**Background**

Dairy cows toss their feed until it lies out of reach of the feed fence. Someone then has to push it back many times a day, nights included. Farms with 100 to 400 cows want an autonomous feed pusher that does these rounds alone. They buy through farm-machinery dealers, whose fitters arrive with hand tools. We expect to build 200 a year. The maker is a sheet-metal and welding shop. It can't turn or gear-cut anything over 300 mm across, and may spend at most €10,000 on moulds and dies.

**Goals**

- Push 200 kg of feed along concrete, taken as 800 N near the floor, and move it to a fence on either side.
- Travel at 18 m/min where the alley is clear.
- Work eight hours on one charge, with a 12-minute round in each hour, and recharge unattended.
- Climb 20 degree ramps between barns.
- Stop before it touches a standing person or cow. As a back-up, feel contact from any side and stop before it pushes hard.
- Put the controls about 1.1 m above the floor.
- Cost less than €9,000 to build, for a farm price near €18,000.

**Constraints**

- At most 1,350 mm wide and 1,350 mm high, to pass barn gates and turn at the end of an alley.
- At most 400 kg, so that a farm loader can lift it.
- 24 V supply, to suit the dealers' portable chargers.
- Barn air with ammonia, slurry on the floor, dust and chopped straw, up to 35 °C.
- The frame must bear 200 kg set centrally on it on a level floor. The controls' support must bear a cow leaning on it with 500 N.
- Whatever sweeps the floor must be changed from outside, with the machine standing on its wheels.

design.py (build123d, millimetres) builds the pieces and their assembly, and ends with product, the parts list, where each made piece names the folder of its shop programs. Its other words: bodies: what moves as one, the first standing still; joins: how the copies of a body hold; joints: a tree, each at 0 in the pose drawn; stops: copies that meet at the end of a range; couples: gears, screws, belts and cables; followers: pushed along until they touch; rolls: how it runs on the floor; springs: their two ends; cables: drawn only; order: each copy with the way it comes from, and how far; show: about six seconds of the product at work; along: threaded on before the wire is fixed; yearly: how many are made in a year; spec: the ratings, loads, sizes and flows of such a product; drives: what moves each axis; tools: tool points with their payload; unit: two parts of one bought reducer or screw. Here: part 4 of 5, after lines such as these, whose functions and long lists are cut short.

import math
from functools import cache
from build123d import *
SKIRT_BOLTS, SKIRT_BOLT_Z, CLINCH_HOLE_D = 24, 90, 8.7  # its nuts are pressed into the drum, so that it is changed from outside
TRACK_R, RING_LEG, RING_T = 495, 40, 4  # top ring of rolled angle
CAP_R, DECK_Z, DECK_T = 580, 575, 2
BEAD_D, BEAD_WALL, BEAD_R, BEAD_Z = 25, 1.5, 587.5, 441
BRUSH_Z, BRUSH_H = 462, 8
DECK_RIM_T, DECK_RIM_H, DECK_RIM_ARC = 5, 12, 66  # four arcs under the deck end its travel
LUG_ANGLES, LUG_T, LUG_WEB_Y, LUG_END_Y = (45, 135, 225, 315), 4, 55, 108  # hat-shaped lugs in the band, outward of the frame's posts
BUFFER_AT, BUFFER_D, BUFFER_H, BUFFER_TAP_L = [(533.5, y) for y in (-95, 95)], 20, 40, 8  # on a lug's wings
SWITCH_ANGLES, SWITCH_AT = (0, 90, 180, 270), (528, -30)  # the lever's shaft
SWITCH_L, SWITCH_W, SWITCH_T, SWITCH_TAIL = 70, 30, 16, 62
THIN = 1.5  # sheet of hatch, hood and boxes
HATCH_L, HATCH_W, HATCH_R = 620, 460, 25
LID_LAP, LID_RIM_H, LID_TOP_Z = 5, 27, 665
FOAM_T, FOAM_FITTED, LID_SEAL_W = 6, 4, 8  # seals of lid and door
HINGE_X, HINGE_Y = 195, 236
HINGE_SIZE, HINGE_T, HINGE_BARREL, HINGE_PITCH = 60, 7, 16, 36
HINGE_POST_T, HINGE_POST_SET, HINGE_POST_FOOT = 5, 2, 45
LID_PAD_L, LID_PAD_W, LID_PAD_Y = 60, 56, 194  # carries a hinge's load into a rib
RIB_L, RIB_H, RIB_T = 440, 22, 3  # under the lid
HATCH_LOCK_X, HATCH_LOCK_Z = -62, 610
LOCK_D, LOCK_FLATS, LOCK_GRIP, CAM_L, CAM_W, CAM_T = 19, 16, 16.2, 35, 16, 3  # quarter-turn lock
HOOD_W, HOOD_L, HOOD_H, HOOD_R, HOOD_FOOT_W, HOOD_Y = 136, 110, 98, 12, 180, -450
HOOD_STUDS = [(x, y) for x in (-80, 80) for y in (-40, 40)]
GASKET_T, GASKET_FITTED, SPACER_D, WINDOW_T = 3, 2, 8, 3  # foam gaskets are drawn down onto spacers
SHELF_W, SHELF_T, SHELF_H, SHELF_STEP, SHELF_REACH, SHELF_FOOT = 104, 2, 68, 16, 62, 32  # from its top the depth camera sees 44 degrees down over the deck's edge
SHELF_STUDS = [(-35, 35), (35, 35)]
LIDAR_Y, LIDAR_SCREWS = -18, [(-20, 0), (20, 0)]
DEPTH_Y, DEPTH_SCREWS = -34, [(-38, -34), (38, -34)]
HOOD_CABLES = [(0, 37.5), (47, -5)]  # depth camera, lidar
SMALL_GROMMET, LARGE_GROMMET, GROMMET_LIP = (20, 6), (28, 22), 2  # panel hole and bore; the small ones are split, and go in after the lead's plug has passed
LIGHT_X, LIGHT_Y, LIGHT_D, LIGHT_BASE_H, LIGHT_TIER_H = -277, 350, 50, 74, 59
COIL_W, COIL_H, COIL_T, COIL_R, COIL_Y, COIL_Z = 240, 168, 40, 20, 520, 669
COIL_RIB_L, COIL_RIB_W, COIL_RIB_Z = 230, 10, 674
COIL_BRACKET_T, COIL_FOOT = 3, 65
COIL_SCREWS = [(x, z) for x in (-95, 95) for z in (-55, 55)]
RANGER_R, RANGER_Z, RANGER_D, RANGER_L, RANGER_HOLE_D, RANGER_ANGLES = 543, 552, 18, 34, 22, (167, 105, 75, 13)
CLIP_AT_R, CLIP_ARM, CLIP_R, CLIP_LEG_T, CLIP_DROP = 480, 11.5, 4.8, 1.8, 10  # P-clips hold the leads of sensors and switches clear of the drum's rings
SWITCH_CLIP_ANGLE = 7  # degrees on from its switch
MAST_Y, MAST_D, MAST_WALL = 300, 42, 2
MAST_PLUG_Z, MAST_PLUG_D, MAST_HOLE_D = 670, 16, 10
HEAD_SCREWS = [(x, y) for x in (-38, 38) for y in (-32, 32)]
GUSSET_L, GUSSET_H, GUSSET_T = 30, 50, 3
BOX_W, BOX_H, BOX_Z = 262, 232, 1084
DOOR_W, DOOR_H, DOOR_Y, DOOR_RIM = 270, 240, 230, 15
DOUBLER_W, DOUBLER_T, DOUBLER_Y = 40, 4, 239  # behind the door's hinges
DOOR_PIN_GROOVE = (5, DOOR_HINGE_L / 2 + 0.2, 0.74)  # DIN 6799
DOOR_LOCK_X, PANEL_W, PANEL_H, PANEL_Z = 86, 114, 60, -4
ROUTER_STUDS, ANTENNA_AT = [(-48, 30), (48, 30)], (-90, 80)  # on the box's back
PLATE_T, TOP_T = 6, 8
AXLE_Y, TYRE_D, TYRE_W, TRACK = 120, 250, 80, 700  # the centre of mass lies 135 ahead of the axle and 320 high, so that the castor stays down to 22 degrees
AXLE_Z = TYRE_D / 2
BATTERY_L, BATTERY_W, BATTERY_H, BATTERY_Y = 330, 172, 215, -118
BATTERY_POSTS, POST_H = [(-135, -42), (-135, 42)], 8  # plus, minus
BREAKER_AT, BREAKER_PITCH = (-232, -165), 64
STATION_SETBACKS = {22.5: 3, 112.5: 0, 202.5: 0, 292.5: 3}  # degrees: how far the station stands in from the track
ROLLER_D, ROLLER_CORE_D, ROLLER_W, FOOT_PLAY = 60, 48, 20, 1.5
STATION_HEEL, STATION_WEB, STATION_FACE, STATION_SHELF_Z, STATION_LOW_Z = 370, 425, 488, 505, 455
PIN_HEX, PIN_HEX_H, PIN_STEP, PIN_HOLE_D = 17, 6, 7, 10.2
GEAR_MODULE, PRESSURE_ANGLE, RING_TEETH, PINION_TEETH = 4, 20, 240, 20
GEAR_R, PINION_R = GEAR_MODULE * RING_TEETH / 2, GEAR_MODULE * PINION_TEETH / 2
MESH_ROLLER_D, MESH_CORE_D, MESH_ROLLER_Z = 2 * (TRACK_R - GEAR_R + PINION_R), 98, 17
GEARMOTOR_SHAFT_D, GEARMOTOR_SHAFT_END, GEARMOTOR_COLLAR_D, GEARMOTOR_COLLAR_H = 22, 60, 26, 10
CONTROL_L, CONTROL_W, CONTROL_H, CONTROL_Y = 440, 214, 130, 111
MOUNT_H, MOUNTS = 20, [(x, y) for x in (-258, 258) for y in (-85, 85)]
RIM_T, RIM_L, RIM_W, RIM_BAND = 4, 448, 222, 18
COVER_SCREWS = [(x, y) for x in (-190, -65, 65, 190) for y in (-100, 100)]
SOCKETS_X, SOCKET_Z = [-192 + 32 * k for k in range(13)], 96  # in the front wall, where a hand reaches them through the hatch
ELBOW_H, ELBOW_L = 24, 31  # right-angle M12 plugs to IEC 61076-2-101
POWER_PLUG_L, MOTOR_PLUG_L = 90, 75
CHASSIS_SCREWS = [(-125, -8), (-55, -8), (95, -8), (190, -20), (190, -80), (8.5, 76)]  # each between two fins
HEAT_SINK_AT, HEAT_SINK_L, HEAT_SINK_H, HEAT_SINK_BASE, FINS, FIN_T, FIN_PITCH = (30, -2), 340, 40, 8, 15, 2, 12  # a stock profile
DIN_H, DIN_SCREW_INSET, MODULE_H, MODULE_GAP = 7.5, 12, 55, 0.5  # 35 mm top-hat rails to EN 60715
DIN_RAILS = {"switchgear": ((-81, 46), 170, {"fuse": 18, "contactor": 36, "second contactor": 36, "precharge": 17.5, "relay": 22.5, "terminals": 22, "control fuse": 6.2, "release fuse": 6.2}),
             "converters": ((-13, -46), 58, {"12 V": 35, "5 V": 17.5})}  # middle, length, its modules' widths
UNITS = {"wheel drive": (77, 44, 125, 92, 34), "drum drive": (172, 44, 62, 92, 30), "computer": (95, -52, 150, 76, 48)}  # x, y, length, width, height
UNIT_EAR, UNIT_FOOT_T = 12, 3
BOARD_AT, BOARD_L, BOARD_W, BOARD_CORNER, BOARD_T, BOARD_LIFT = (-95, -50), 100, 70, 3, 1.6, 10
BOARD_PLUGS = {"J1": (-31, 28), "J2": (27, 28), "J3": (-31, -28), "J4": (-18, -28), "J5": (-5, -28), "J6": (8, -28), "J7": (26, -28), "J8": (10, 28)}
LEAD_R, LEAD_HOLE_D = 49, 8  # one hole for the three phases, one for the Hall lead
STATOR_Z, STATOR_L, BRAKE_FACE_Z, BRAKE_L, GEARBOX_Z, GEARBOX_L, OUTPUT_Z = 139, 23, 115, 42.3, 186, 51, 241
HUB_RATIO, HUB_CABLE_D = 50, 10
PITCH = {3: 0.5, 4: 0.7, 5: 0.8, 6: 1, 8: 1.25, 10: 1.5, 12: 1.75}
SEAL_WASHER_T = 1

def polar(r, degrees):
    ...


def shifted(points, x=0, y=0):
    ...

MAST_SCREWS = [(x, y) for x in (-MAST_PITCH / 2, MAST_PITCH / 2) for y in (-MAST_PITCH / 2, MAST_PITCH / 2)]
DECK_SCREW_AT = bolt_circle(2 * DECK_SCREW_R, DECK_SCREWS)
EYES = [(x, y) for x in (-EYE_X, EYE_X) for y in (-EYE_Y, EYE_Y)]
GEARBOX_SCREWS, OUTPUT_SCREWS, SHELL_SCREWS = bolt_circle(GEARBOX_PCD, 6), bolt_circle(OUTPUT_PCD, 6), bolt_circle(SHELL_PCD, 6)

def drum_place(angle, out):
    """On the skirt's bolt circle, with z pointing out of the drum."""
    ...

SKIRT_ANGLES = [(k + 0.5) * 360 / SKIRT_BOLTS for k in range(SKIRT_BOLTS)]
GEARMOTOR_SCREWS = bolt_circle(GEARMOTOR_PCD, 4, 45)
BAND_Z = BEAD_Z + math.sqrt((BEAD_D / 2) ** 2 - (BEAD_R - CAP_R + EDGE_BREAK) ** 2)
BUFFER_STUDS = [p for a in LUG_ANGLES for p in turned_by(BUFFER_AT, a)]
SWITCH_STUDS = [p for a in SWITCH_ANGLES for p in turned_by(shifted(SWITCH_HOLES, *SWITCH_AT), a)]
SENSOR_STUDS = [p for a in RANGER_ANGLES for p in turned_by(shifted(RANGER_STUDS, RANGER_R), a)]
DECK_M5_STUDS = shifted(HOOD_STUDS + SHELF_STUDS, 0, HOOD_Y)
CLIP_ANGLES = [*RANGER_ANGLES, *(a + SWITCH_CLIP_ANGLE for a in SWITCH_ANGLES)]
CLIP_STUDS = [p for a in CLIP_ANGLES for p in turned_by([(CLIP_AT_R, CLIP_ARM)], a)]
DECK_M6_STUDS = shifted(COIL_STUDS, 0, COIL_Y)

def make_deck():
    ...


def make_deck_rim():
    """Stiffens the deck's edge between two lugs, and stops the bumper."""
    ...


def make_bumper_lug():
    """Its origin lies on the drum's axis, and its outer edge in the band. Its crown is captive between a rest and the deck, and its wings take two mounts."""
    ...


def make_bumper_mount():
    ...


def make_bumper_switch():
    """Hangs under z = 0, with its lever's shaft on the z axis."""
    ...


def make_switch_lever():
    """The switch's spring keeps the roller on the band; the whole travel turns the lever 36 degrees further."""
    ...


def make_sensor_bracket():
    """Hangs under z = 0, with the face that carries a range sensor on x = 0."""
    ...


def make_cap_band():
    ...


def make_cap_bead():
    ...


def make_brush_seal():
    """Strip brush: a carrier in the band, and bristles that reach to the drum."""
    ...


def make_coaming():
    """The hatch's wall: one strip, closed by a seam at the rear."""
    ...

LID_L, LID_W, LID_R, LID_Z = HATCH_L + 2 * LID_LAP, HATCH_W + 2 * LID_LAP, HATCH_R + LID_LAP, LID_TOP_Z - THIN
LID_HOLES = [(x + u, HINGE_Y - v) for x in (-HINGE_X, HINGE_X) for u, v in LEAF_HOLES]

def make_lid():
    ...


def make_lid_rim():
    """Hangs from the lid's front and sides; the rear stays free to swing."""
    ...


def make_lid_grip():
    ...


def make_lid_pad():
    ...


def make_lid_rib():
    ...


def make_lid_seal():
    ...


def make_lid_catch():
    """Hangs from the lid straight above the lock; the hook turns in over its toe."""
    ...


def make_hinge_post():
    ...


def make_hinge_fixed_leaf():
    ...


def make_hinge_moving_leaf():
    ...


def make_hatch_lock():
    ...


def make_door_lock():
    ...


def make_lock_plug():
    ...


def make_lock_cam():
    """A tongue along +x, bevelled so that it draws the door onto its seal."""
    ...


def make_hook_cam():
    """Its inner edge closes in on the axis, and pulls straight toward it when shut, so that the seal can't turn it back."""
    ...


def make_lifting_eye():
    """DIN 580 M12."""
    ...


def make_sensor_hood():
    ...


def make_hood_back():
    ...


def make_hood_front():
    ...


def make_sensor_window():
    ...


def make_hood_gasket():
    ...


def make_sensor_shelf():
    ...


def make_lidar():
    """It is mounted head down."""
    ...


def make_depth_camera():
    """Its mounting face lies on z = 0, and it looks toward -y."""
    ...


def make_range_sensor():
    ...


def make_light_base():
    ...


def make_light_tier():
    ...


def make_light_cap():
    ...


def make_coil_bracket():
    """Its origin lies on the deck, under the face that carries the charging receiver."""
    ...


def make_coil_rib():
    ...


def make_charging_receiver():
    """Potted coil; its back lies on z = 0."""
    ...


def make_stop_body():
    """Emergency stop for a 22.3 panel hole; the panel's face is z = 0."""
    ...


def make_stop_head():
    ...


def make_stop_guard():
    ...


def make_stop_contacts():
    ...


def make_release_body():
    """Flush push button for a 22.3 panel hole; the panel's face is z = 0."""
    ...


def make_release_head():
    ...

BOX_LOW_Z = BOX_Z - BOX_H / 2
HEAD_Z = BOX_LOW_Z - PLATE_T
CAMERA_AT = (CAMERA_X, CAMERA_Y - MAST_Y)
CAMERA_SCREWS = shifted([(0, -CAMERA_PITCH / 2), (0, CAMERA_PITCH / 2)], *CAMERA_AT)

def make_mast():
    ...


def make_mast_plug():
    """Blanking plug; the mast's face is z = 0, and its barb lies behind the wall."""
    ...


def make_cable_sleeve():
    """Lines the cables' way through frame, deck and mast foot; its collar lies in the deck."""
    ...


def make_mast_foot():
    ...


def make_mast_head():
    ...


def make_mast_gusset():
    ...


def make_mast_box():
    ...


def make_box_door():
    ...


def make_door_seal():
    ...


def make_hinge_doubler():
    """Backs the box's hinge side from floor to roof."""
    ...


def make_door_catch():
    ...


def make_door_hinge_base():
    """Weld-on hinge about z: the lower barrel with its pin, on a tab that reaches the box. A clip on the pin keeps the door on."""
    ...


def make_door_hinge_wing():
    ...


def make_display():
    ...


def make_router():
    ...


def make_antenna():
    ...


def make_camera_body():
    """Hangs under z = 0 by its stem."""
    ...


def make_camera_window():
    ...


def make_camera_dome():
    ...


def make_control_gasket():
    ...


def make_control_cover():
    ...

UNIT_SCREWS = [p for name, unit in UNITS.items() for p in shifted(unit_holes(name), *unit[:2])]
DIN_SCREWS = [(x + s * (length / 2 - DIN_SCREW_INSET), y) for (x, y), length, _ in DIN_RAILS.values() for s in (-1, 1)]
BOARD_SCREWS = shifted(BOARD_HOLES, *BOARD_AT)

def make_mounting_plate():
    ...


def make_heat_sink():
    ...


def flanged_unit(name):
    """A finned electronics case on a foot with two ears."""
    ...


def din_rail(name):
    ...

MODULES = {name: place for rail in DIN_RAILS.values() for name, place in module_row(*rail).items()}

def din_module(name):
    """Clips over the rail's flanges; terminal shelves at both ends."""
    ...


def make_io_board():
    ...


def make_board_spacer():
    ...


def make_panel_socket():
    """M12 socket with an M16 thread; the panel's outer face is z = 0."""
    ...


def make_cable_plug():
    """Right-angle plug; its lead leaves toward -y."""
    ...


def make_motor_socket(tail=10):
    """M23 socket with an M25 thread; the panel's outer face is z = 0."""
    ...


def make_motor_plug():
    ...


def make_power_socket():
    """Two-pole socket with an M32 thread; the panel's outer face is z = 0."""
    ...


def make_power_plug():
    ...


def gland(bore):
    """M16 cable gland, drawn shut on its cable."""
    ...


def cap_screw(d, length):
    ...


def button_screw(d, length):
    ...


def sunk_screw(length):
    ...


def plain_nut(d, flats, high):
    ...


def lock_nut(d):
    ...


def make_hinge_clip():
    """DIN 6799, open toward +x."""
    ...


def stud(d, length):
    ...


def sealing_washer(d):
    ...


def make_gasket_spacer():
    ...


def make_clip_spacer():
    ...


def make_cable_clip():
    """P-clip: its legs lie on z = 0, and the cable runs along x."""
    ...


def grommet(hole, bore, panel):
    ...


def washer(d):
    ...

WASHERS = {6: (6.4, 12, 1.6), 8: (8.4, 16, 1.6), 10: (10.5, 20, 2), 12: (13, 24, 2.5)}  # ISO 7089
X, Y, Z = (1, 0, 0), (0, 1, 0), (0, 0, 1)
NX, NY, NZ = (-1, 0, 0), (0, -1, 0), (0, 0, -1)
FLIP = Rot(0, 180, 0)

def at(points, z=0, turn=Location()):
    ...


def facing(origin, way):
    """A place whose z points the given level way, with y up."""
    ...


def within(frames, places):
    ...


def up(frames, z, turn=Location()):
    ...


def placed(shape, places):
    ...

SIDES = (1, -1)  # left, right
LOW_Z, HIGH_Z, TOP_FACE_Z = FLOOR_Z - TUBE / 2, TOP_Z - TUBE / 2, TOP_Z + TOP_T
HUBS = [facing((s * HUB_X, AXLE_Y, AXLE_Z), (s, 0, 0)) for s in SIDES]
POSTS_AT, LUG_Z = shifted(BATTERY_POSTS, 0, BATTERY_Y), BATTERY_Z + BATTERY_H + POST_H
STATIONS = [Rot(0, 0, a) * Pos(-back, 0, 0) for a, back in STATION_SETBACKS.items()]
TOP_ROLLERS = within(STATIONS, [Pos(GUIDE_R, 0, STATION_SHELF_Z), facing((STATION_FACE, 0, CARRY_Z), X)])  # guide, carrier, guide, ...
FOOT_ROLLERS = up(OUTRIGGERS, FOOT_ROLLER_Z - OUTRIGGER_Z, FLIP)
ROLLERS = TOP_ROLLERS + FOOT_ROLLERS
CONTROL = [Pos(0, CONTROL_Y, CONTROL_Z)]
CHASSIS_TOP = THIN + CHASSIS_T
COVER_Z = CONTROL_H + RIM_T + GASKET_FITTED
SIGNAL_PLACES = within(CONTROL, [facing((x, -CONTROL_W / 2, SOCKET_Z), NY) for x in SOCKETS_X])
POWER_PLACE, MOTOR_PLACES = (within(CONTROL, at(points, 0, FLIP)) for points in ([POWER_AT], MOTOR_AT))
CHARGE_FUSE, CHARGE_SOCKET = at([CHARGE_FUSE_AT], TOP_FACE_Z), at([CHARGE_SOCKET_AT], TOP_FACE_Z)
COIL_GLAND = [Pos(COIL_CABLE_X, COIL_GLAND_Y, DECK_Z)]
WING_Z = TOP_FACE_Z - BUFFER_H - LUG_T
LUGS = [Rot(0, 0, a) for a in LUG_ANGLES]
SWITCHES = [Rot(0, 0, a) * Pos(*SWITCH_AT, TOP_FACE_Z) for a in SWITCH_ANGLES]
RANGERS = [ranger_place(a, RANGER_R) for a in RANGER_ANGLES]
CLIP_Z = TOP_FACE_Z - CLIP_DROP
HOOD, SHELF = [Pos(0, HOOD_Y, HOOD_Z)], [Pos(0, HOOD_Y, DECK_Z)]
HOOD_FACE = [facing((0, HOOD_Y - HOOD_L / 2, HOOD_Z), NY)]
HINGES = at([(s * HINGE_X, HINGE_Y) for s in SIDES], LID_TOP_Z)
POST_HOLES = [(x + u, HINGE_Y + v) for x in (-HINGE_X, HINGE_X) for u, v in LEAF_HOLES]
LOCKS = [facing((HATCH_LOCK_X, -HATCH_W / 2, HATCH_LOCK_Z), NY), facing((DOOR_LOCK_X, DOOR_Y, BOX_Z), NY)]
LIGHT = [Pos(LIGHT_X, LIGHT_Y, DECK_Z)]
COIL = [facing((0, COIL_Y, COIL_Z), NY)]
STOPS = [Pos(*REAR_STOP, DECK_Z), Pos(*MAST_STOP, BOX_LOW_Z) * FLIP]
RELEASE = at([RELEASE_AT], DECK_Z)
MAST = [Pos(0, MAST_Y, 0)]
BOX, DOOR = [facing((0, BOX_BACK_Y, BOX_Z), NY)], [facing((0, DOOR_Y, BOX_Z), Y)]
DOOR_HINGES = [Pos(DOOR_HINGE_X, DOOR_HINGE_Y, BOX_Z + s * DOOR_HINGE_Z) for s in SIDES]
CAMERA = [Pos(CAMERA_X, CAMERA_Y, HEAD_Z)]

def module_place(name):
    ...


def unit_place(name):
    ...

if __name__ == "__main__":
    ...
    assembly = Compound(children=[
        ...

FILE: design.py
        *placed(lock_nut(6), within(CONTROL, at(MOUNTS, CONTROL_H + RIM_T))),  # Mount nut
        *placed(make_control_gasket(), up(CONTROL, CONTROL_H + RIM_T)),  # Control gasket
        *placed(make_control_cover(), up(CONTROL, COVER_Z)),  # Control cover
        *placed(make_gasket_spacer(), within(CONTROL, at(COVER_SCREWS, CONTROL_H + RIM_T)) + within(SHELF, at(HOOD_STUDS))),  # Gasket spacer
        *placed(sealing_washer(4), within(CONTROL, at(COVER_SCREWS, COVER_Z + THIN))),  # Cover sealing washer
        *placed(button_screw(4, 10), within(CONTROL, at(COVER_SCREWS, COVER_Z + THIN + SEAL_WASHER_T))),  # Cover screw
        *placed(make_heat_sink(), within(CONTROL, at([HEAT_SINK_AT]))),  # Heat sink
        *placed(make_mounting_plate(), up(CONTROL, THIN)),  # Mounting plate
        *placed(button_screw(5, 16), within(CONTROL, at(CHASSIS_SCREWS, CHASSIS_TOP))),  # Plate screw
        *placed(din_rail("switchgear"), within(CONTROL, at(DIN_RAILS["switchgear"][:1], CHASSIS_TOP))),  # DIN rail

        *placed(din_rail("converters"), within(CONTROL, at(DIN_RAILS["converters"][:1], CHASSIS_TOP))),  # Converter rail
        *placed(button_screw(4, 6), within(CONTROL, at(DIN_SCREWS, CHASSIS_TOP + 1))),  # Rail screw
        *placed(din_module("fuse"), module_place("fuse")),  # Fuse holder
        *placed(din_module("contactor"), module_place("contactor") + module_place("second contactor")),  # Contactor
        *placed(din_module("precharge"), module_place("precharge")),  # Precharge resistor
        *placed(din_module("relay"), module_place("relay")),  # Safety relay
        *placed(din_module("12 V"), module_place("12 V")),  # 12 V converter
        *placed(din_module("5 V"), module_place("5 V")),  # 5 V converter
        *placed(din_module("terminals"), module_place("terminals")),  # Terminal block
        *placed(din_module("control fuse"), module_place("control fuse")),  # Control fuse
        *placed(din_module("release fuse"), module_place("release fuse")),  # Release fuse
        *placed(flanged_unit("wheel drive"), unit_place("wheel drive")),  # Wheel controller
        *placed(flanged_unit("drum drive"), unit_place("drum drive")),  # Drum controller
        *placed(flanged_unit("computer"), unit_place("computer")),  # Computer
        *placed(cap_screw(4, 8), within(CONTROL, at(UNIT_SCREWS, CHASSIS_TOP + UNIT_FOOT_T))),  # Unit screw
        *placed(make_board_spacer(), within(CONTROL, at(BOARD_SCREWS, CHASSIS_TOP))),  # Board spacer
        *placed(make_io_board(), within(CONTROL, at([BOARD_AT], CHASSIS_TOP + BOARD_LIFT))),  # IO board
        *placed(cap_screw(3, 16), within(CONTROL, at(BOARD_SCREWS, CHASSIS_TOP + BOARD_LIFT + BOARD_T))),  # Board screw
        *placed(make_panel_socket(), SIGNAL_PLACES),  # Panel socket
        *placed(plain_nut(16, 19, 2.8), up(SIGNAL_PLACES, -THIN, FLIP)),  # Socket nut
        *placed(make_cable_plug(), SIGNAL_PLACES),  # Cable plug
        *placed(make_motor_socket(), MOTOR_PLACES),  # Motor socket
        *placed(plain_nut(25, 30, 3.5), up(MOTOR_PLACES, -THIN, FLIP) + up(CHARGE_SOCKET, -TOP_T, FLIP)),  # Motor socket nut
        *placed(make_motor_plug(), MOTOR_PLACES),  # Motor plug
        *placed(make_power_socket(), POWER_PLACE),  # Power socket
        *placed(plain_nut(32, 36, 4), up(POWER_PLACE, -THIN, FLIP)),  # Power socket nut
        *placed(make_power_plug(), POWER_PLACE),  # Power plug
        *placed(gland(8), COIL_GLAND),  # Cable gland
        *placed(plain_nut(16, 19, 2.8), up(COIL_GLAND, -DECK_T, FLIP)),  # Gland nut

        *placed(make_deck(), [Pos(0, 0, TOP_FACE_Z)]),  # Deck
        *placed(make_cap_band(), [Pos(0, 0, BAND_Z)]),  # Cap band
        *placed(make_cap_bead(), [Pos(0, 0, BEAD_Z) * Rot(0, 0, 90)]),  # Cap bead
        *placed(make_brush_seal(), [Pos(0, 0, BRUSH_Z)]),  # Brush seal
        *placed(make_deck_rim(), [Pos(0, 0, TOP_FACE_Z - DECK_RIM_H) * Rot(0, 0, a - DECK_RIM_ARC / 2) for a in SWITCH_ANGLES]),  # Deck rim
        *placed(make_bumper_lug(), up(LUGS, WING_Z)),  # Bumper lug
        *placed(stud(6, 8), at(BUFFER_STUDS, DECK_Z, FLIP)),  # Bumper stud
        *placed(make_bumper_mount(), at(BUFFER_STUDS, WING_Z + LUG_T)),  # Bumper mount
        *placed(button_screw(6, 10), at(BUFFER_STUDS, WING_Z, FLIP)),  # Bumper screw
        *placed(stud(5, 25), at(SWITCH_STUDS, DECK_Z, FLIP)),  # Switch stud
        *placed(make_bumper_switch(), SWITCHES),  # Bumper switch
        *placed(make_switch_lever(), SWITCHES),  # Switch lever
        *placed(lock_nut(5), at(SWITCH_STUDS, TOP_FACE_Z - SWITCH_T, FLIP)),  # Switch nut
        *placed(make_coaming(), [Pos(0, 0, DECK_Z)]),  # Coaming
        *placed(make_hinge_post(), up(HINGES, DECK_Z - LID_TOP_Z)),  # Hinge post
        *placed(stud(5, 16), at(DECK_M5_STUDS, TOP_FACE_Z)),  # Hood stud
        *placed(stud(6, 16), at(DECK_M6_STUDS, TOP_FACE_Z)),  # Bracket stud
        *placed(button_screw(8, 12), at(DECK_SCREW_AT, DECK_Z)),  # Deck screw
        *placed(make_lifting_eye(), at(EYES, DECK_Z)),  # Lifting eye
        *placed(stud(5, 12), at(SENSOR_STUDS, DECK_Z, FLIP)),  # Sensor stud
        *placed(make_sensor_bracket(), [Rot(0, 0, a) * Pos(RANGER_R, 0, TOP_FACE_Z) for a in RANGER_ANGLES]),  # Sensor bracket
        *placed(lock_nut(5), at(SENSOR_STUDS, TOP_FACE_Z - DECK_T, FLIP)),  # Sensor bracket nut
        *placed(make_range_sensor(), RANGERS),  # Range sensor
        *placed(plain_nut(18, 24, 4), up(RANGERS, -DECK_T, FLIP)),  # Sensor nut
        *placed(stud(5, 25), at(CLIP_STUDS, DECK_Z, FLIP)),  # Clip stud
        *placed(make_clip_spacer(), at(CLIP_STUDS, CLIP_Z)),  # Clip spacer
        *placed(make_cable_clip(), [Rot(0, 0, a) * Pos(CLIP_AT_R, 0, CLIP_Z) * FLIP for a in CLIP_ANGLES]),  # Cable clip
        *placed(lock_nut(5), at(CLIP_STUDS, CLIP_Z - CLIP_LEG_T, FLIP)),  # Clip nut
        *placed(make_lid(), [Pos(0, 0, LID_Z)]),  # Lid
        *placed(make_lid_rim(), [Pos(0, 0, LID_Z - LID_RIM_H)]),  # Lid rim
        *placed(make_lid_grip(), [Pos(0, -LID_W / 2, LID_Z - LID_RIM_H)]),  # Lid grip
        *placed(make_lid_rib(), [facing((s * HINGE_X - RIB_T / 2, 0, LID_Z), X) for s in SIDES]),  # Lid rib
        *placed(make_lid_pad(), at([(s * HINGE_X, LID_PAD_Y) for s in SIDES], LID_Z - PLATE_T)),  # Lid pad
        *placed(make_lid_seal(), [Pos(0, 0, LID_Z - FOAM_T)]),  # Lid seal
        *placed(make_lid_catch(), [facing((HATCH_LOCK_X - RIB_T / 2, 22 - HATCH_W / 2, LID_Z), X)]),  # Lid catch
        *placed(make_hinge_fixed_leaf(), HINGES),  # Hinge fixed leaf
        *placed(make_hinge_moving_leaf(), HINGES),  # Hinge moving leaf
        *placed(sunk_screw(16), at(LID_HOLES, LID_TOP_Z + HINGE_T)),  # Lid screw
        *placed(sunk_screw(20), at(POST_HOLES, LID_TOP_Z + HINGE_T)),  # Hinge screw
        *placed(lock_nut(6), at(POST_HOLES, LID_TOP_Z - HINGE_POST_T, FLIP)),  # Hinge nut
        *placed(make_hatch_lock(), LOCKS[:1]),  # Hatch lock
        *placed(make_door_lock(), LOCKS[1:]),  # Door lock
        *placed(plain_nut(19, 22, 3), up(LOCKS, -THIN, FLIP)),  # Lock nut
        *placed(make_lock_plug(), LOCKS),  # Lock plug
        *placed(make_hook_cam(), LOCKS[:1]),  # Hook cam
        *placed(make_lock_cam(), LOCKS[1:]),  # Lock cam

        *placed(make_sensor_shelf(), SHELF),  # Sensor shelf
        *placed(grommet(*SMALL_GROMMET, DECK_T), within(SHELF, at(HOOD_CABLES, -DECK_T))),  # Deck grommet
        *placed(make_lidar(), within(SHELF, [Pos(0, LIDAR_Y, SHELF_H - SHELF_T) * FLIP])),  # Lidar
        *placed(make_depth_camera(), within(SHELF, [Pos(0, DEPTH_Y, SHELF_H) * FLIP])),  # Depth camera
        *placed(cap_screw(3, 6), within(SHELF, at(LIDAR_SCREWS, SHELF_H) + at(DEPTH_SCREWS, SHELF_H - SHELF_T, FLIP))),  # Sensor screw
        *placed(make_hood_gasket(), SHELF),  # Hood gasket
        *placed(make_sensor_hood(), HOOD),  # Sensor hood
        *placed(make_hood_front(), up(HOOD_FACE, -THIN)),  # Hood front
        *placed(make_hood_back(), up(HOOD_FACE, -HOOD_L)),  # Hood back
        *placed(make_sensor_window(), up(HOOD_FACE, -THIN - WINDOW_T)),  # Sensor window
        *placed(lock_nut(5), within(HOOD, at(HOOD_STUDS, THIN)) + within(SHELF, at(SHELF_STUDS, SHELF_T))),  # Hood nut
        *placed(make_light_base(), LIGHT),  # Light base
        *placed(make_light_tier(), up(LIGHT, LIGHT_BASE_H)),  # Green lamp
        *placed(make_light_tier(), up(LIGHT, LIGHT_BASE_H + LIGHT_TIER_H)),  # Amber lamp
        *placed(make_light_tier(), up(LIGHT, LIGHT_BASE_H + 2 * LIGHT_TIER_H)),  # Red lamp
        *placed(make_light_cap(), up(LIGHT, LIGHT_BASE_H + 3 * LIGHT_TIER_H)),  # Light cap
        *placed(make_coil_bracket(), [Pos(0, COIL_Y, DECK_Z)]),  # Coil bracket
        *placed(make_coil_rib(), [Pos(0, COIL_Y - COIL_BRACKET_T, COIL_RIB_Z)]),  # Coil rib
        *placed(washer(6), at(DECK_M6_STUDS, DECK_Z + COIL_BRACKET_T)),  # Coil washer
        *placed(lock_nut(6), at(DECK_M6_STUDS, DECK_Z + COIL_BRACKET_T + WASHERS[6][2])),  # Coil nut
        *placed(make_charging_receiver(), COIL),  # Charging receiver
        *placed(button_screw(6, 12), within(COIL, at(COIL_SCREWS, COIL_BRACKET_T))),  # Receiver screw
        *placed(make_stop_guard(), STOPS),  # Stop guard
        *placed(make_stop_body(), STOPS),  # Stop button
        *placed(make_stop_head(), STOPS),  # Stop head
        *placed(make_stop_contacts(), STOPS),  # Stop contacts
        *placed(make_release_body(), RELEASE),  # Release button
        *placed(make_release_head(), RELEASE),  # Release head
        *placed(make_stop_contacts(), RELEASE),  # Release contacts
        *placed(plain_nut(22, 27, 3), up(STOPS[:1] + LIGHT, -DECK_T, FLIP) + up(STOPS[1:], -THIN, FLIP) + up(RELEASE, -DECK_T, FLIP) + up(CHARGE_FUSE, -TOP_T, FLIP)),  # Panel nut

        *placed(make_cable_sleeve(), up(MAST, TOP_FACE_Z)),  # Cable sleeve
        *placed(make_mast_foot(), up(MAST, DECK_Z)),  # Mast foot
        *placed(make_mast(), up(MAST, DECK_Z + PLATE_T)),  # Mast
        *placed(make_mast_plug(), [facing((0, MAST_Y - MAST_D / 2, MAST_PLUG_Z), NY)]),  # Mast plug
        *placed(make_mast_head(), up(MAST, HEAD_Z)),  # Mast head
        *placed(make_mast_gusset(), [facing((-MAST_D / 2, MAST_Y + GUSSET_T / 2, HEAD_Z), NY)]),  # Mast gusset
        *placed(washer(8), within(MAST, at(MAST_SCREWS, DECK_Z + PLATE_T))),  # Mast washer
        *placed(cap_screw(8, 20), within(MAST, at(MAST_SCREWS, DECK_Z + PLATE_T + WASHERS[8][2]))),  # Mast screw
        *placed(make_mast_box(), BOX),  # Mast box
        *placed(button_screw(6, 8), within(MAST, at(HEAD_SCREWS, BOX_LOW_Z + THIN))),  # Box screw
        *placed(grommet(*LARGE_GROMMET, THIN), up(MAST, BOX_LOW_Z)),  # Mast grommet
        *placed(grommet(*SMALL_GROMMET, THIN), within(MAST, at([CAMERA_AT], BOX_LOW_Z))),  # Camera grommet
        *placed(make_hinge_doubler(), [facing((THIN - BOX_W / 2, DOUBLER_Y, BOX_Z), X)]),  # Hinge doubler
        *placed(make_door_catch(), [facing((BOX_W / 2 - THIN, DOOR_Y + LOCK_GRIP, BOX_Z), NY)]),  # Door catch
        *placed(make_box_door(), DOOR),  # Box door
        *placed(make_door_seal(), up(DOOR, THIN)),  # Door seal
        *placed(make_door_hinge_base(), DOOR_HINGES),  # Door hinge base
        *placed(make_door_hinge_wing(), DOOR_HINGES),  # Door hinge wing
        *placed(make_hinge_clip(), up(DOOR_HINGES, DOOR_PIN_GROOVE[1] + 0.02)),  # Hinge clip
        *placed(make_display(), [facing((0, DOOR_Y, BOX_Z + PANEL_Z), NY)]),  # Display
        *placed(stud(5, 12), within(BOX, at(ROUTER_STUDS))),  # Router stud
        *placed(make_router(), within(BOX, [Pos(0, ROUTER_STUDS[0][1], THIN)])),  # Router
        *placed(lock_nut(5), within(BOX, at(ROUTER_STUDS, THIN + 2))),  # Router nut
        *placed(make_antenna(), within(BOX, at([ANTENNA_AT], 0, FLIP))),  # Antenna
        *placed(plain_nut(12, 17, 4), within(BOX, at([ANTENNA_AT], THIN))),  # Antenna nut
        *placed(make_camera_body(), CAMERA),  # Camera body
        *placed(make_camera_window(), CAMERA),  # Camera window
        *placed(make_camera_dome(), CAMERA),  # Camera dome
        *placed(button_screw(6, 16), within(MAST, at(CAMERA_SCREWS, BOX_LOW_Z + THIN))),  # Camera screw
    ])


# ================================================================ product
def names(piece, *numbers):
    return [f"{piece}-{k}" for k in numbers]


def batch(piece, count, which=0):
    """The copies of one hub, roller or other set, of which there are several."""
    return names(piece, *range(which * count + 1, (which + 1) * count + 1))


def each(which, *pieces):
    return [f"{piece}-{which + 1}" for piece in pieces]


def one(*pieces):
    return each(0, *pieces)


def xyz(place, point=(0, 0, 0)):
    return [round(v, 3) for v in (place * Pos(*point)).position]


def way(place, direction=Z):
    return [round(v, 6) for v in (place * Pos(*direction)).position - place.position]


def put(copies, direction=None, travel=60, **more):
    return {"put": copies, **({"from": list(direction), "travel": travel} if direction else {}), **more}


def group(name, steps, direction, travel):
    return [{"group": name, "steps": steps}, put(["@" + name], direction, travel)]


def made(material, finish, *pieces):
    return {piece: {"folder": piece.lower().replace(" ", "_"), "material": material, "finish": finish} for piece in pieces}


def standard(name, *pieces, finish="stainless steel"):
    return {piece: {"bought": name, "finish": finish} for piece in pieces}


def unit(name, material, finish, grams, *threads, **more):
    return {"bought": name, "material": material, "finish": finish, "grams": grams, **({"threads": list(threads)} if threads else {}), **more}


def thread(d, pitch, z0, z1, xy=(0, 0), male=False):
    return {"male": male, "d": d, "pitch": pitch, "from": [*xy, z0], "to": [*xy, z1]}


def tapped(d, points, z0, z1):
    return [thread(d, PITCH[d], z0, z1, p) for p in points]


def panel_nut(d, pitch, flats, high, grams):
    return unit(f"thin panel nut M{d}x{pitch}, hexagon {flats}, {high} thick, brass", "brass", "nickel", grams, thread(d, pitch, 0, high))


def cable(d, corners, bodies=("frame", "frame"), finish="black rubber"):
    """A cable along straight runs between corners, which it rounds at a little over three diameters."""
    points = [Vector(*p) for p in corners]
    runs = [(b - a).normalized() for a, b in zip(points, points[1:])]
    through = [(points[0], runs[0])]
    for corner, before, after in zip(points[1:], runs, runs[1:]):
        setback = 3.2 * d * math.tan(math.radians(before.get_angle(after)) / 2)
        through += [(corner - before * setback, before), (corner + after * setback, after)]
    through.append((points[-1], runs[-1]))
    through = [row for row, following in zip(through, through[1:]) if (row[0] - following[0]).length > 1] + through[-1:]
    owners = [bodies[0]] * (len(through) - 1) + [bodies[1]]
    return {"d": d, "finish": finish, "through": [[body, [round(v, 2) for v in p], [round(v, 4) for v in t]] for body, (p, t) in zip(owners, through)]}


def from_plug(k, d, level, *corners, aside=0, **more):
    """A lead that drops from signal plug k of the control box to the given level and goes on from there."""
    start = xyz(SIGNAL_PLACES[k], (aside, -ELBOW_L, ELBOW_H))
    return cable(d, [start, (*start[:2], level), *corners], **more)


def from_motor_plug(k, d, level, *corners, **more):
    start = xyz(MOTOR_PLACES[k], (0, 0, MOTOR_PLUG_L))
    return cable(d, [start, (*start[:2], level), *corners], finish=ORANGE, **more)


def hanging(d, start, end, level, finish="black rubber"):
    """A lead that hangs between two terminals, down to the given level."""
    return cable(d, [start, (*start[:2], level), (*end[:2], level), end], finish=finish)


def wire(d, start, end, rise, finish="black rubber"):
    """A wire in the control box, which loops up from one terminal and down to another."""
    return cable(d, [xyz(CONTROL[0], p) for p in (start, (*start[:2], rise), (*end[:2], rise), end)], finish=finish)


def socket_wire(d, k, end, rise, finish, x=0):
    """A wire in the control box, from the back of signal socket k down to a terminal."""
    start, corner = ((SOCKETS_X[k] + x, reach - CONTROL_W / 2, SOCKET_Z) for reach in (10, 10 + 4 * d))
    return cable(d, [xyz(CONTROL[0], p) for p in (start, corner, (*end[:2], rise), end)], finish=finish)


def on_module(name, end, x=0):
    return MODULES[name][0] + x, MODULES[name][1] + end, CHASSIS_TOP + DIN_H + MODULE_H - 12


def on_unit(name, x, y):
    return UNITS[name][0] + x, UNITS[name][1] + y, CHASSIS_TOP + UNITS[name][4]


def on_board(plug):
    return *shifted([BOARD_PLUGS[plug]], *BOARD_AT)[0], CHASSIS_TOP + BOARD_LIFT + BOARD_T


def on_breaker(x, y):
    return BREAKER_AT[0] + x, BREAKER_AT[1] + y, TOP_FACE_Z - 45


def battery_cable(k, terminal, *corners, **more):
    lug = (POSTS_AT[k][0] - 30, POSTS_AT[k][1], LUG_Z + 4.5)
    return cable(7, [lug, *((*p, lug[2]) for p in (*corners, terminal[:2])), terminal], **more)


def hub_cables(side, level):
    hub, x = HUBS[side], SIDES[side] * 90
    phases = [[(u, -1, 38), (u, -1, 55), (u, 1 - LEAD_R, 55), (u, 1 - LEAD_R, 131), (5 * u, -39.6, 136)] for u in (-1.5, 1.5)]
    phases.append([(0, -3.6, 38), (0, -3.6, 52), (0, -LEAD_R - 1.8, 52), (0, -LEAD_R - 1.8, 135), (0, -40.3, 137)])
    leads = [*((2.8, corners) for corners in phases),  # 1.5 mm2 each, insulated for 150 C: 24 A
             (3, [(0, 3.3, 38), (0, 3.3, 55), (0, LEAD_R, 55), (0, LEAD_R, 133), (0, 38.5, 133)]),  # Hall sensors
             (3, [(-3, 1.8, 38), (-3, 1.8, 56), (-50, 1.8, 56), (-50, 1.8, 78), (-43.5, 1.8, 84)]),  # brake
             (3, [(3, 1.8, 38), (3, 1.8, 46), (15, 1.8, 54), (15, 1.8, 61.2)])]  # encoder
    return [from_motor_plug(side, HUB_CABLE_D, level, (x, AXLE_Y, 255), (x, AXLE_Y, AXLE_Z), xyz(hub, (0, 0, 38))),
            *(cable(d, [xyz(hub, p) for p in corners]) for d, corners in leads)]


def through_clip(angle, level, corners):
    """A lead's way by the given corners, up inside the gear ring, and out over it through the clip at that angle."""
    rise, high = polar(GEAR_R - 40, angle), CLIP_Z - CLIP_R
    return [*((*p, level) for p in (*corners, rise)), (*rise, high), (*polar(CLIP_AT_R + 11, angle), high)]


def ranger_cable(k, plug, level, *corners):
    tail = [xyz(RANGERS[k], (0, 0, -RANGER_L - back)) for back in (4, 0)]
    return from_plug(plug, 5, level, *through_clip(RANGER_ANGLES[k], level, corners), *tail)


def switch_cable(k, plug, aside, level, *corners):
    """Two switches share a plug with two outlets."""
    tail = [xyz(SWITCHES[k], (0, SWITCH_TAIL + back, -SWITCH_T / 2)) for back in (33, 0)]
    return from_plug(plug, 5, level, *through_clip(SWITCH_ANGLES[k] + SWITCH_CLIP_ANGLE, level, corners), *tail, aside=aside)


def hub_steps(side):
    out, back = (SIDES[side], 0, 0), (-SIDES[side], 0, 0)
    rotor_bearing = [each(2 * side + k, "Rotor bearing inner ring", "Rotor bearing outer ring") for k in (0, 1)]
    return group(f"hub drive {side + 1}", [
        put(each(side, "Motor housing")),
        put(each(side, "Motor stator", "Motor windings", "Hall board"), back),
        *group(f"rotor {side + 1}", [put(each(side, "Rotor shaft")), put(each(side, "Motor rotor"), back, 110), put(rotor_bearing[0], back, 70), put(rotor_bearing[1], out, 40)], back, 90),
        put(each(side, "Bearing plate"), back, 90),
        put(batch("Shaft key", 2, side), Z, 80),
        put(each(side, "Brake body", "Brake armature", "Brake disc"), back, 70),
        put(each(side, "Encoder body", "Encoder hub"), back, 30),
        put(batch("Brake screw", 3, side), back, 80),
        *group(f"axle {side + 1}", [put(each(side, "Axle")), put(each(side, "Brake housing"), out, 30), put(batch("Axle screw", 6, side), out, 100)], back, 80),
        put(batch("Housing screw", 6, side), out, 100),
        put(each(side, "Gearbox housing", "Gearbox sun", "Gearbox carrier"), out, 40),
        put(batch("Gearbox screw", 6, side), out), put(batch("Output dowel", 2, side), out, 20),
        *group(f"shell {side + 1}", [put(each(side, "Hub shell")), put(each(side, "Wheel bearing inner ring", "Wheel bearing outer ring"), back, 155),
                                    put(each(side, "Tyre band", "Tyre"), out, 140), put(each(side, "Tyre circlip"), out)], out, 210),
        *group(f"cover {side + 1}", [put(each(side, "Hub cover")), put(each(side, "Axle bearing inner ring", "Axle bearing outer ring"), out, 30),
                                    put(each(2 * side, "Hub O-ring"), out, 15)], back, 110),
        put(batch("Hub cover screw", 6, side), back, 110), put(each(side, "Shaft seal"), back, 80),
        *group(f"hub cap {side + 1}", [put(each(side, "Hub cap")), put(each(2 * side + 1, "Hub O-ring"), back, 15)], out, 30),
        put(batch("Hub sealing washer", 6, side), out, 10), put(batch("Hub cap screw", 12, side), out, 40),
        put(each(side, "Straw guard"), back, 70), put(each(side, "Axle gland"), back, 20),
    ], NZ, 200)


def roller_steps(r):
    out, back = way(ROLLERS[r]), way(ROLLERS[r], NZ)
    bearings = [put(each(2 * r + b, "Roller bearing inner ring", "Roller bearing outer ring"), back, 25) for b in (1, 0)]
    tread = put(each(r, "Roller tread"), in_place="poured")  # it is injected round the primed core
    return [*group(f"roller {r + 1}", [put(each(r, "Roller core")), tread, *bearings], out, 25), put(each(r, "Roller circlip"), out, 10)]


def foot_steps(k):
    return [*group(f"foot station {k + 1}", [put(each(k, "Roller post")), *roller_steps(len(TOP_ROLLERS) + k)], NZ, 30), put(each(k, "Post washer"), Z, 20), put(each(k, "Post bolt"), Z, 45)]


def station_steps(k):
    steps = [put(each(k, "Roller bracket"))]
    for r in (2 * k, 2 * k + 1):
        steps += [put(each(r, "Roller pin"), way(ROLLERS[r]), 30), put(each(r, "Roller nut"), way(ROLLERS[r], NZ), 18), *roller_steps(r)]
    way_in = [[0, 0, -140], way(STATIONS[k], (300, 0, 0))]
    return [*group(f"station {k + 1}", steps, way(STATIONS[k], X), 160), put(batch("Bracket washer", 3, k), path=way_in), put(batch("Bracket screw", 3, k), path=way_in)]


def drum_half_steps(k):
    """The nuts are pressed into the rolled half, which is then closed round the rings."""
    count = SKIRT_BOLTS // 2
    nuts = [put(each(n, "Skirt nut"), way(drum_place(SKIRT_ANGLES[n], 0), NZ), 20) for n in range(k * count, (k + 1) * count)]
    return group(f"drum half {k + 1}", [put(each(k, "Drum half")), *nuts], (0, SIDES[k], 0), 600)


def ranger_steps(k):
    steps = [put(each(k, "Sensor bracket")), put(each(k, "Range sensor"), way(RANGERS[k]), 45), put(each(k, "Sensor nut"), way(RANGERS[k], NZ), 45)]
    return group(f"range sensor {k + 1}", steps, NZ, 45)


def lock_steps(k, barrel):
    return [put([barrel, *each(k, "Lock plug")], NY, 30), put(each(k, "Lock nut"), Y, 25)]


def stop_steps(k, nut):
    out, back = way(STOPS[k]), way(STOPS[k], NZ)
    return [put(each(k, "Stop guard"), out, 20), put(each(k, "Stop button", "Stop head"), out, 40), put(names("Panel nut", nut), back, 20), put(each(k, "Stop contacts"), back, 20)]


def joined(how, base, copies):
    return [[copy, base, how] for copy in copies]


def paired(how, first, second, count):
    return [[*each(k, first, second), how] for k in range(count)]


def hinge(name, place, on="frame", axis=None, **more):
    return {"name": name, "type": "hinge", "on": on, "moves": name, "at": xyz(place), "axis": list(axis or way(place)), **more}


def pushing(travel, turn):
    """It drives on while the drum turns on its carrying rollers; the mesh roller lags behind the pinion that it rides on."""
    ratio = -(STATION_FACE + PIN_STEP + ROLLER_W / 2) / (ROLLER_D / 2)
    lag = 2 * TRACK_R / MESH_ROLLER_D - RING_TEETH / PINION_TEETH
    return {"roll": travel, "drum": turn, "mesh roller": round(lag * turn), **{name: round(ratio * turn) for name in ROLLER_NAMES if "carrying" in name}}


STEEL, ALLOY = "stainless steel 304", "aluminium 6061-T6"
MOTOR = "frameless torque motor 85 x 23, bore 51, 2.4 N m at 15 A, run on 24 V, Hall sensors"
BRAKE = "spring-applied brake 4 N m, 24 V, bore 14, 87 x 42.3, flange"
ENCODER = "magnetic kit encoder 5 V, 1024 lines, bore 8"
GEARBOX = f"planetary gearbox {HUB_RATIO}:1, two stages, 96 x 55, flange output, 120 N m, 190 N m peak"
TYRE = "press-on tyre 250 x 80, bore 170, solid rubber with a lugged traction tread on a steel band, 450 kg"
SWIVEL_CASTOR = "swivel castor, top plate 135 x 110, 150 x 40 polyurethane, sealed races, 300 kg"
GEARMOTOR = "brushless gear motor 24 V 350 W, 25:1, 120 rpm, 23 N m, 1200 N radial load, 110 mm flange, Hall sensors, IP65"
LIMIT_SWITCH = "safety limit switch 70 x 30 x 16 with slotted holes and 50 mm roller lever, 70 degrees of travel, 2 NC slow-action, positive opening, IP67"
BEARING_6007 = "sealed ball bearing 6007-2RS, 35 x 62 x 14"
TORQUE_HINGE = "torque hinge 60 x 60, 7 N m, with 80 degree stop, stainless"
DOOR_HINGE = "weld-on cabinet hinge 12 x 56, with 110 degree stop, stainless"
LOCK = "quarter-turn cam lock 19 x 16, with tongue or hook cam, IP65"
STOP = "emergency stop switch with guard collar, 22 mm, 40 mm mushroom, twist release, 2 NC, IP65"
RELEASE_BUTTON = "hold-to-run push button 22 mm, flush, 1 NO, 24 V 6 A, IP67"
STACK_LIGHT = "stack light 50 mm, 24 V 5 W, red, amber and green LED lamps with buzzer"
LIVE_CAMERA = "pan-tilt network camera 12 V 5 W, IP66"
WHEELS = ("left wheel", "right wheel")
ROTORS = ("left rotor", "right rotor")
ROLLER_NAMES = [f"{kind} roller {k + 1}" for k in range(len(STATIONS)) for kind in ("guide", "carrying")] + [f"foot roller {k + 1}" for k in range(len(FOOT_ROLLERS))]
GUIDES = [2 * k for k, back in enumerate(STATION_SETBACKS.values()) if not back]  # the rollers that the ring is drawn against

FRONT, REAR = -35, 35  # terminal rows of the rail modules
SWITCHGEAR = one("Fuse holder", "Precharge resistor", "Safety relay", "Terminal block", "Control fuse", "Release fuse") + batch("Contactor", 2)
CONVERTERS = one("12 V converter", "5 V converter")
HANGING_STUDS = batch("Clip stud", 8) + batch("Bumper stud", 8) + batch("Switch stud", 8) + batch("Sensor stud", 8)
RED, BLUE, GREY, YELLOW, ORANGE = "red plastic", "blue plastic", "grey plastic", "yellow plastic", "orange plastic"

product = {
    "name": "Autonomous rotary-drum feed pusher",
    "yearly": 200,
    "pieces": {
        **made(STEEL, "stainless steel", "Floor plate", "Cross tube", "Rail", "Stub", "Post", "Top plate", "Axle pad", "Outrigger", "Tip cheek", "Battery tray", "Pivot post", "Spring seat",
               "Axle clamp", "Straw guard", "Castor shim", "Tip pin", "Battery strap", "Roller bracket", "Roller pin", "Roller post", "Drive arm", "Arm boss", "Spring tab", "Tension spring",
               "End washer", "Sensor shelf", "Mast foot", "Mast", "Mast head", "Mast gusset", "Mast box", "Hinge doubler", "Door catch", "Box door",
               "Pivot lug", "Gear ring", "Bumper rest", "Sensor bracket"),
        **made(STEEL, "chrome", "Deck", "Cap band", "Cap bead", "Coaming", "Hinge post", "Lid", "Lid rim", "Lid rib", "Lid pad", "Lid catch", "Lid grip", "Deck rim", "Bumper lug"),
        **made(STEEL, "#3fa50f paint", "Drum half", "Top ring", "Foot ring"),
        **made(STEEL, "black paint", "Skirt strip", "Sensor hood", "Hood front", "Hood back", "Coil bracket", "Coil rib", "Control box", "Control rim", "Control cover"),
        **made("aluminium 6063-T6", "black anodised aluminium", "Heat sink"),
        **made(ALLOY, "aluminium", "Brake housing", "Bearing plate", "Motor housing", "Hub shell", "Hub cover", "Hub cap"),
        **made("aluminium 5052-H32", "aluminium", "Mounting plate"),
        **made("alloy steel 42CrMo4", "steel", "Axle", "Rotor shaft"),
        **made("steel C45", "zinc steel", "Roller core", "Mesh roller core"),
        **made("alloy steel 42CrMo4", "zinc steel", "Pinion"),
        **made("mild steel S235", "dark grey paint", "Traction weight"),
        **made("acetal (POM)", "white plastic", "Keeper", "Tip roller", "Cable sleeve"),
        **made("TPU", "#d9822b plastic", "Roller tread", "Mesh roller tread"),
        **made("rubber EPDM", "black rubber", "Skirt"),
        **made("foam", "black rubber", "Lid seal", "Door seal", "Battery cushion", "Control gasket", "Hood gasket"),
        **made("acrylic", "#15181c plastic", "Sensor window"),
        **made("FR4", "green", "IO board"),
        **standard("ISO4762 M3x6", "Sensor screw"),
        **standard("ISO4762 M3x16", "Board screw"),
        **standard("ISO4762 M4x8", "Unit screw"),
        **standard("ISO4762 M4x55", "Brake screw"),
        **standard("ISO4762 M5x40", "Housing screw"),
        **standard("ISO4762 M5x55", "Gearbox screw"),
        **standard("ISO4762 M6x14", "Bracket screw"),
        **standard("ISO4762 M6x16", "Axle screw"),
        **standard("ISO4762 M6x20", "Hub cover screw", "Hub cap screw", "End screw"),
        **standard("ISO4762 M8x12", "Terminal screw"),
        **standard("ISO4762 M8x20", "Gearmotor screw", "Mast screw"),
        **standard("ISO4762 M10x65", "Clamp screw"),
        **standard("ISO7380 M4x6", "Rail screw"),
        **standard("ISO7380 M4x10", "Cover screw"),
        **standard("ISO7380 M5x16", "Plate screw"),
        **standard("ISO7380 M6x8", "Box screw"),
        **standard("ISO7380 M6x10", "Bumper screw"),
        **standard("ISO7380 M6x12", "Receiver screw"),
        **standard("ISO7380 M6x16", "Breaker screw", "Camera screw"),
        **standard("ISO7380 M6x20", "Skirt screw", finish="blackened steel"),
        **standard("ISO7380 M8x12", "Deck screw"),
        **standard("ISO10642 M6x16", "Lid screw"),
        **standard("ISO10642 M6x20", "Hinge screw", "Keeper screw", "Rest screw"),
        **standard("ISO4017 M10x40", "Castor bolt"),
        **standard("ISO4017 M10x80", "Tension screw"),
        **standard("ISO4017 M12x35", "Post bolt"),
        **standard("ISO4017 M12x40", "Pivot bolt"),
        **standard("ISO4017 M12x150", "Weight bolt"),
        **standard("ISO4032 M10", "Tension nut"),
        **standard("ISO4032 M12", "Eye nut"),
        **standard("ISO7040 M5", "Hood nut", "Router nut", "Clip nut", "Switch nut", "Sensor bracket nut"),
        **standard("ISO7040 M6", "Hinge nut", "Coil nut", "Strap nut", "Mount nut"),
        **standard("ISO7040 M10", "Castor nut", "Roller nut"),
        **standard("ISO7040 M12", "Weight nut"),
        **standard("ISO7089 M6", "Strap washer", "Bracket washer", "Coil washer"),
        **standard("ISO7089 M8", "Mast washer"),
        **standard("ISO7089 M10", "Castor washer"),
        **standard("ISO7089 M12", "Weight washer", "Post washer", "Pivot washer"),
        **standard("STUD M5x12", "Router stud", "Sensor stud"),
        **standard("STUD M5x16", "Hood stud"),
        **standard("STUD M5x25", "Clip stud", "Switch stud"),
        **standard("STUD M6x8", "Bumper stud"),
        **standard("STUD M6x16", "Bracket stud"),
        **standard("STUD M6x20", "Strap stud"),
        **standard("CLINCH M6", "Skirt nut"),
        **standard("ISO2338 8x16", "Output dowel", finish="steel"),
        **standard("ISO2338 8x24", "Clamp dowel"),
        **standard("DIN6799 5", "Hinge clip"),
        **standard("BEARING 6001", "Roller bearing inner ring", "Roller bearing outer ring"),  # sealed both sides
        **standard("BEARING 6002", "Rotor bearing inner ring", "Rotor bearing outer ring", finish="steel"),
        **standard("ORING 136x2.5", "Hub O-ring", finish="black rubber"),
        **standard("GLAND M16", "Cable gland", "Axle gland", finish="black plastic"),
        "Motor stator": unit(MOTOR, "laminated silicon steel", "steel", 291),
        "Motor windings": unit(MOTOR, "copper, potted", "copper", 170),
        "Hall board": unit(MOTOR, "glass-epoxy board", "green", 3.5),
        "Motor rotor": unit(MOTOR, "steel ring with neodymium magnets", "nickel", 191),
        "Brake body": unit(BRAKE, "steel", "blackened steel", 876),
        "Brake armature": unit(BRAKE, "steel", "steel", 207),
        "Brake disc": unit(BRAKE, "steel hub with friction lining", "dark grey plastic", 80),
        "Encoder body": unit(ENCODER, "aluminium", "black paint", 50),
        "Encoder hub": unit(ENCODER, "aluminium with ring magnet", "aluminium", 6),
        "Gearbox housing": unit(GEARBOX, "steel", "blackened steel", 1210),
        "Gearbox sun": unit(GEARBOX, "steel", "steel", 55),
        "Gearbox carrier": unit(GEARBOX, "steel", "steel", 1120, *tapped(6, OUTPUT_SCREWS, OUTPUT_Z - GEARBOX_Z, OUTPUT_Z - GEARBOX_Z - 13)),
        "Shaft key": unit("round-ended parallel key 5 x 5 x 16 to DIN 6885", "steel", "steel", 2.9),
        "Wheel bearing inner ring": unit("sealed ball bearing 61820-2RS C3, 100 x 125 x 13", "bearing steel", "steel", 110),
        "Wheel bearing outer ring": unit("sealed ball bearing 61820-2RS C3, 100 x 125 x 13", "bearing steel", "steel", 200),
        **dict.fromkeys(("Axle bearing inner ring", "Mesh bearing inner ring"), unit(BEARING_6007, "bearing steel", "steel", 50)),
        **dict.fromkeys(("Axle bearing outer ring", "Mesh bearing outer ring"), unit(BEARING_6007, "bearing steel", "steel", 105)),
        "Shaft seal": unit("rotary shaft seal 35 x 52 x 7, type A, nbr", "rubber NBR", "black rubber", 18),
        "Tyre band": unit(TYRE, "steel", "blackened steel", 1370),
        "Tyre": unit(TYRE, "rubber NR", "black rubber", 2050),
        "Castor plate": unit(SWIVEL_CASTOR, "steel", "zinc steel", 650),
        "Castor fork": unit(SWIVEL_CASTOR, "steel", "zinc steel", 950),
        "Castor wheel": unit(SWIVEL_CASTOR, "polyurethane on a nylon centre", "#d9822b plastic", 700),
        **dict.fromkeys(("Tip circlip", "Roller circlip"), unit("external circlip for a 12 mm shaft, 1 thick, to DIN 471", "spring steel", "blackened steel", 0.5)),
        "Tyre circlip": unit("external circlip for a 170 mm shaft, 4 thick, to DIN 471", "spring steel", "zinc steel", 170),
        "Hub sealing washer": unit("bonded seal M6, 6.7 x 11 x 1, nitrile, 400 bar", "stainless steel", "stainless steel", 0.35),
        "Cover sealing washer": unit("bonded seal M4, 4.5 x 7 x 1, nitrile", "stainless steel", "stainless steel", 0.15),
        "Pivot circlip": unit("external circlip for a 20 mm shaft, 1.2 thick, to DIN 471", "spring steel", "blackened steel", 1.3),
        "Pinion circlip": unit("external circlip for a 35 mm shaft, 1.5 thick, to DIN 471", "spring steel", "blackened steel", 4.5),
        "Pivot bush": unit("dry-running polymer bush with flange, 20 x 23 x 16.5", "bearing plastic", "dark grey plastic", 3),
        "Drum gearmotor": unit(GEARMOTOR, "aluminium and steel", "black paint", 5300, *tapped(8, GEARMOTOR_SCREWS, 0, -16)),
        "Gearmotor shaft": unit(GEARMOTOR, "steel", "steel", 400, thread(6, 1, GEARMOTOR_SHAFT_END, GEARMOTOR_SHAFT_END - 16)),
        "Battery": unit("LiFePO4 battery 24 V 60 Ah, 330 x 172 x 215, IP65, with 100 A protection board, thermistor, M8 terminals and two handles", "ABS case", "dark grey plastic", 14000,
                        *tapped(8, BATTERY_POSTS, BATTERY_H + POST_H, BATTERY_H + POST_H - 14)),
        "Cable lug": unit("ring terminal 10 mm2, M8, tinned copper", "copper", "tin", 8),
        "Terminal boot": unit("clip-on insulating boot for an M8 battery terminal", "rubber EPDM", "black rubber", 6),
        "Main breaker": unit("two-pole battery isolator switch with 60 A circuit breaker, 48 V DC, IP67", "PA6-GF30", RED, 210),
        "Charge fuse": unit("panel fuse holder 10 x 38 with 20 A fuse, M22 thread, IP67", "PA6", "black plastic", 40, thread(22, 1.5, 0, -14, male=True)),
        "Charge socket": unit("keyed two-pole panel socket M23, M25 thread 16 long, 30 A, IP67", "brass", "nickel", 85, thread(25, 1.5, 0, -16, male=True), thread(23, 1, 8, 20, male=True)),
        "Charge plug": unit("keyed two-pole right-angle cable plug M23, 30 A, IP67", "PA6 and brass", "nickel", 130, thread(23, 1, 8, 20)),
        "Power socket": unit("keyed two-pole power socket, M32 thread, 70 A, IP67", "brass", "nickel", 140, thread(32, 1.5, 0, -10, male=True), thread(30, 1.5, 8, 24, male=True)),
        "Power plug": unit("keyed two-pole power plug, 70 A, IP67", "PA6 and brass", "nickel", 220, thread(30, 1.5, 8, 24)),
        "Power socket nut": panel_nut(32, 1.5, 36, 4, 11),
        "Bumper mount": unit("rubber buffer mount 20 x 40 M6, two tapped holes, 55 Shore A", "rubber CR on steel plates", "black rubber", 26,
                             thread(6, 1, 0, BUFFER_TAP_L), thread(6, 1, BUFFER_H, BUFFER_H - BUFFER_TAP_L)),
        "Bumper switch": unit(LIMIT_SWITCH, "zinc", YELLOW, 120),
        "Switch lever": unit(LIMIT_SWITCH, "stainless steel", "stainless steel", 35),
        "Release button": unit(RELEASE_BUTTON, "PA6", "black plastic", 12, thread(22, 1.5, 0, -14, male=True)),
        "Release head": unit(RELEASE_BUTTON, "PC", "black plastic", 2.5),
        "Release contacts": unit(RELEASE_BUTTON, "PA6", "black plastic", 19),
        "Rubber mount": unit("rubber buffer mount 25 x 20 M6, two studs 18 mm", "rubber NR on steel plates", "black rubber", 31,
                             thread(6, 1, 0, -18, male=True), thread(6, 1, MOUNT_H, MOUNT_H + 18, male=True)),
        "DIN rail": unit("top-hat rail EN 60715 35 x 7.5, 170 long", "steel", "zinc steel", 55),
        "Converter rail": unit("top-hat rail EN 60715 35 x 7.5, 58 long", "steel", "zinc steel", 19),
        "Fuse holder": unit("rail fuse holder 10 x 38 with 25 A fuse", "PA6", "white plastic", 60),
        "Control fuse": unit("rail fuse terminal 5 x 20 with 8 A fuse", "PA6", "black plastic", 16),
        "Release fuse": unit("rail fuse terminal 5 x 20 with 3.15 A fuse", "PA6", "black plastic", 16),
        "Contactor": unit("DC contactor 63 A, two poles, NC mirror contact, coil 24 V 4 W", "PA6", GREY, 240),
        "Precharge resistor": unit("rail precharge resistor 22 ohm, self-protecting PTC", "PA6", GREY, 60),
        "Safety relay": unit("configurable two-channel safety relay 24 V 3 W, eight inputs, four safe outputs of 2 A, 25 ms", "PA6", "yellow plastic", 170),
        "12 V converter": unit("DC-DC converter 24 V to 12 V, 60 W, fused", "PC", BLUE, 210),
        "5 V converter": unit("DC-DC converter 24 V to 5 V, 15 W, fused", "PC", BLUE, 70),
        "Terminal block": unit("rail terminal block 16 mm2, 76 A, six ways", "PA6", GREY, 70),
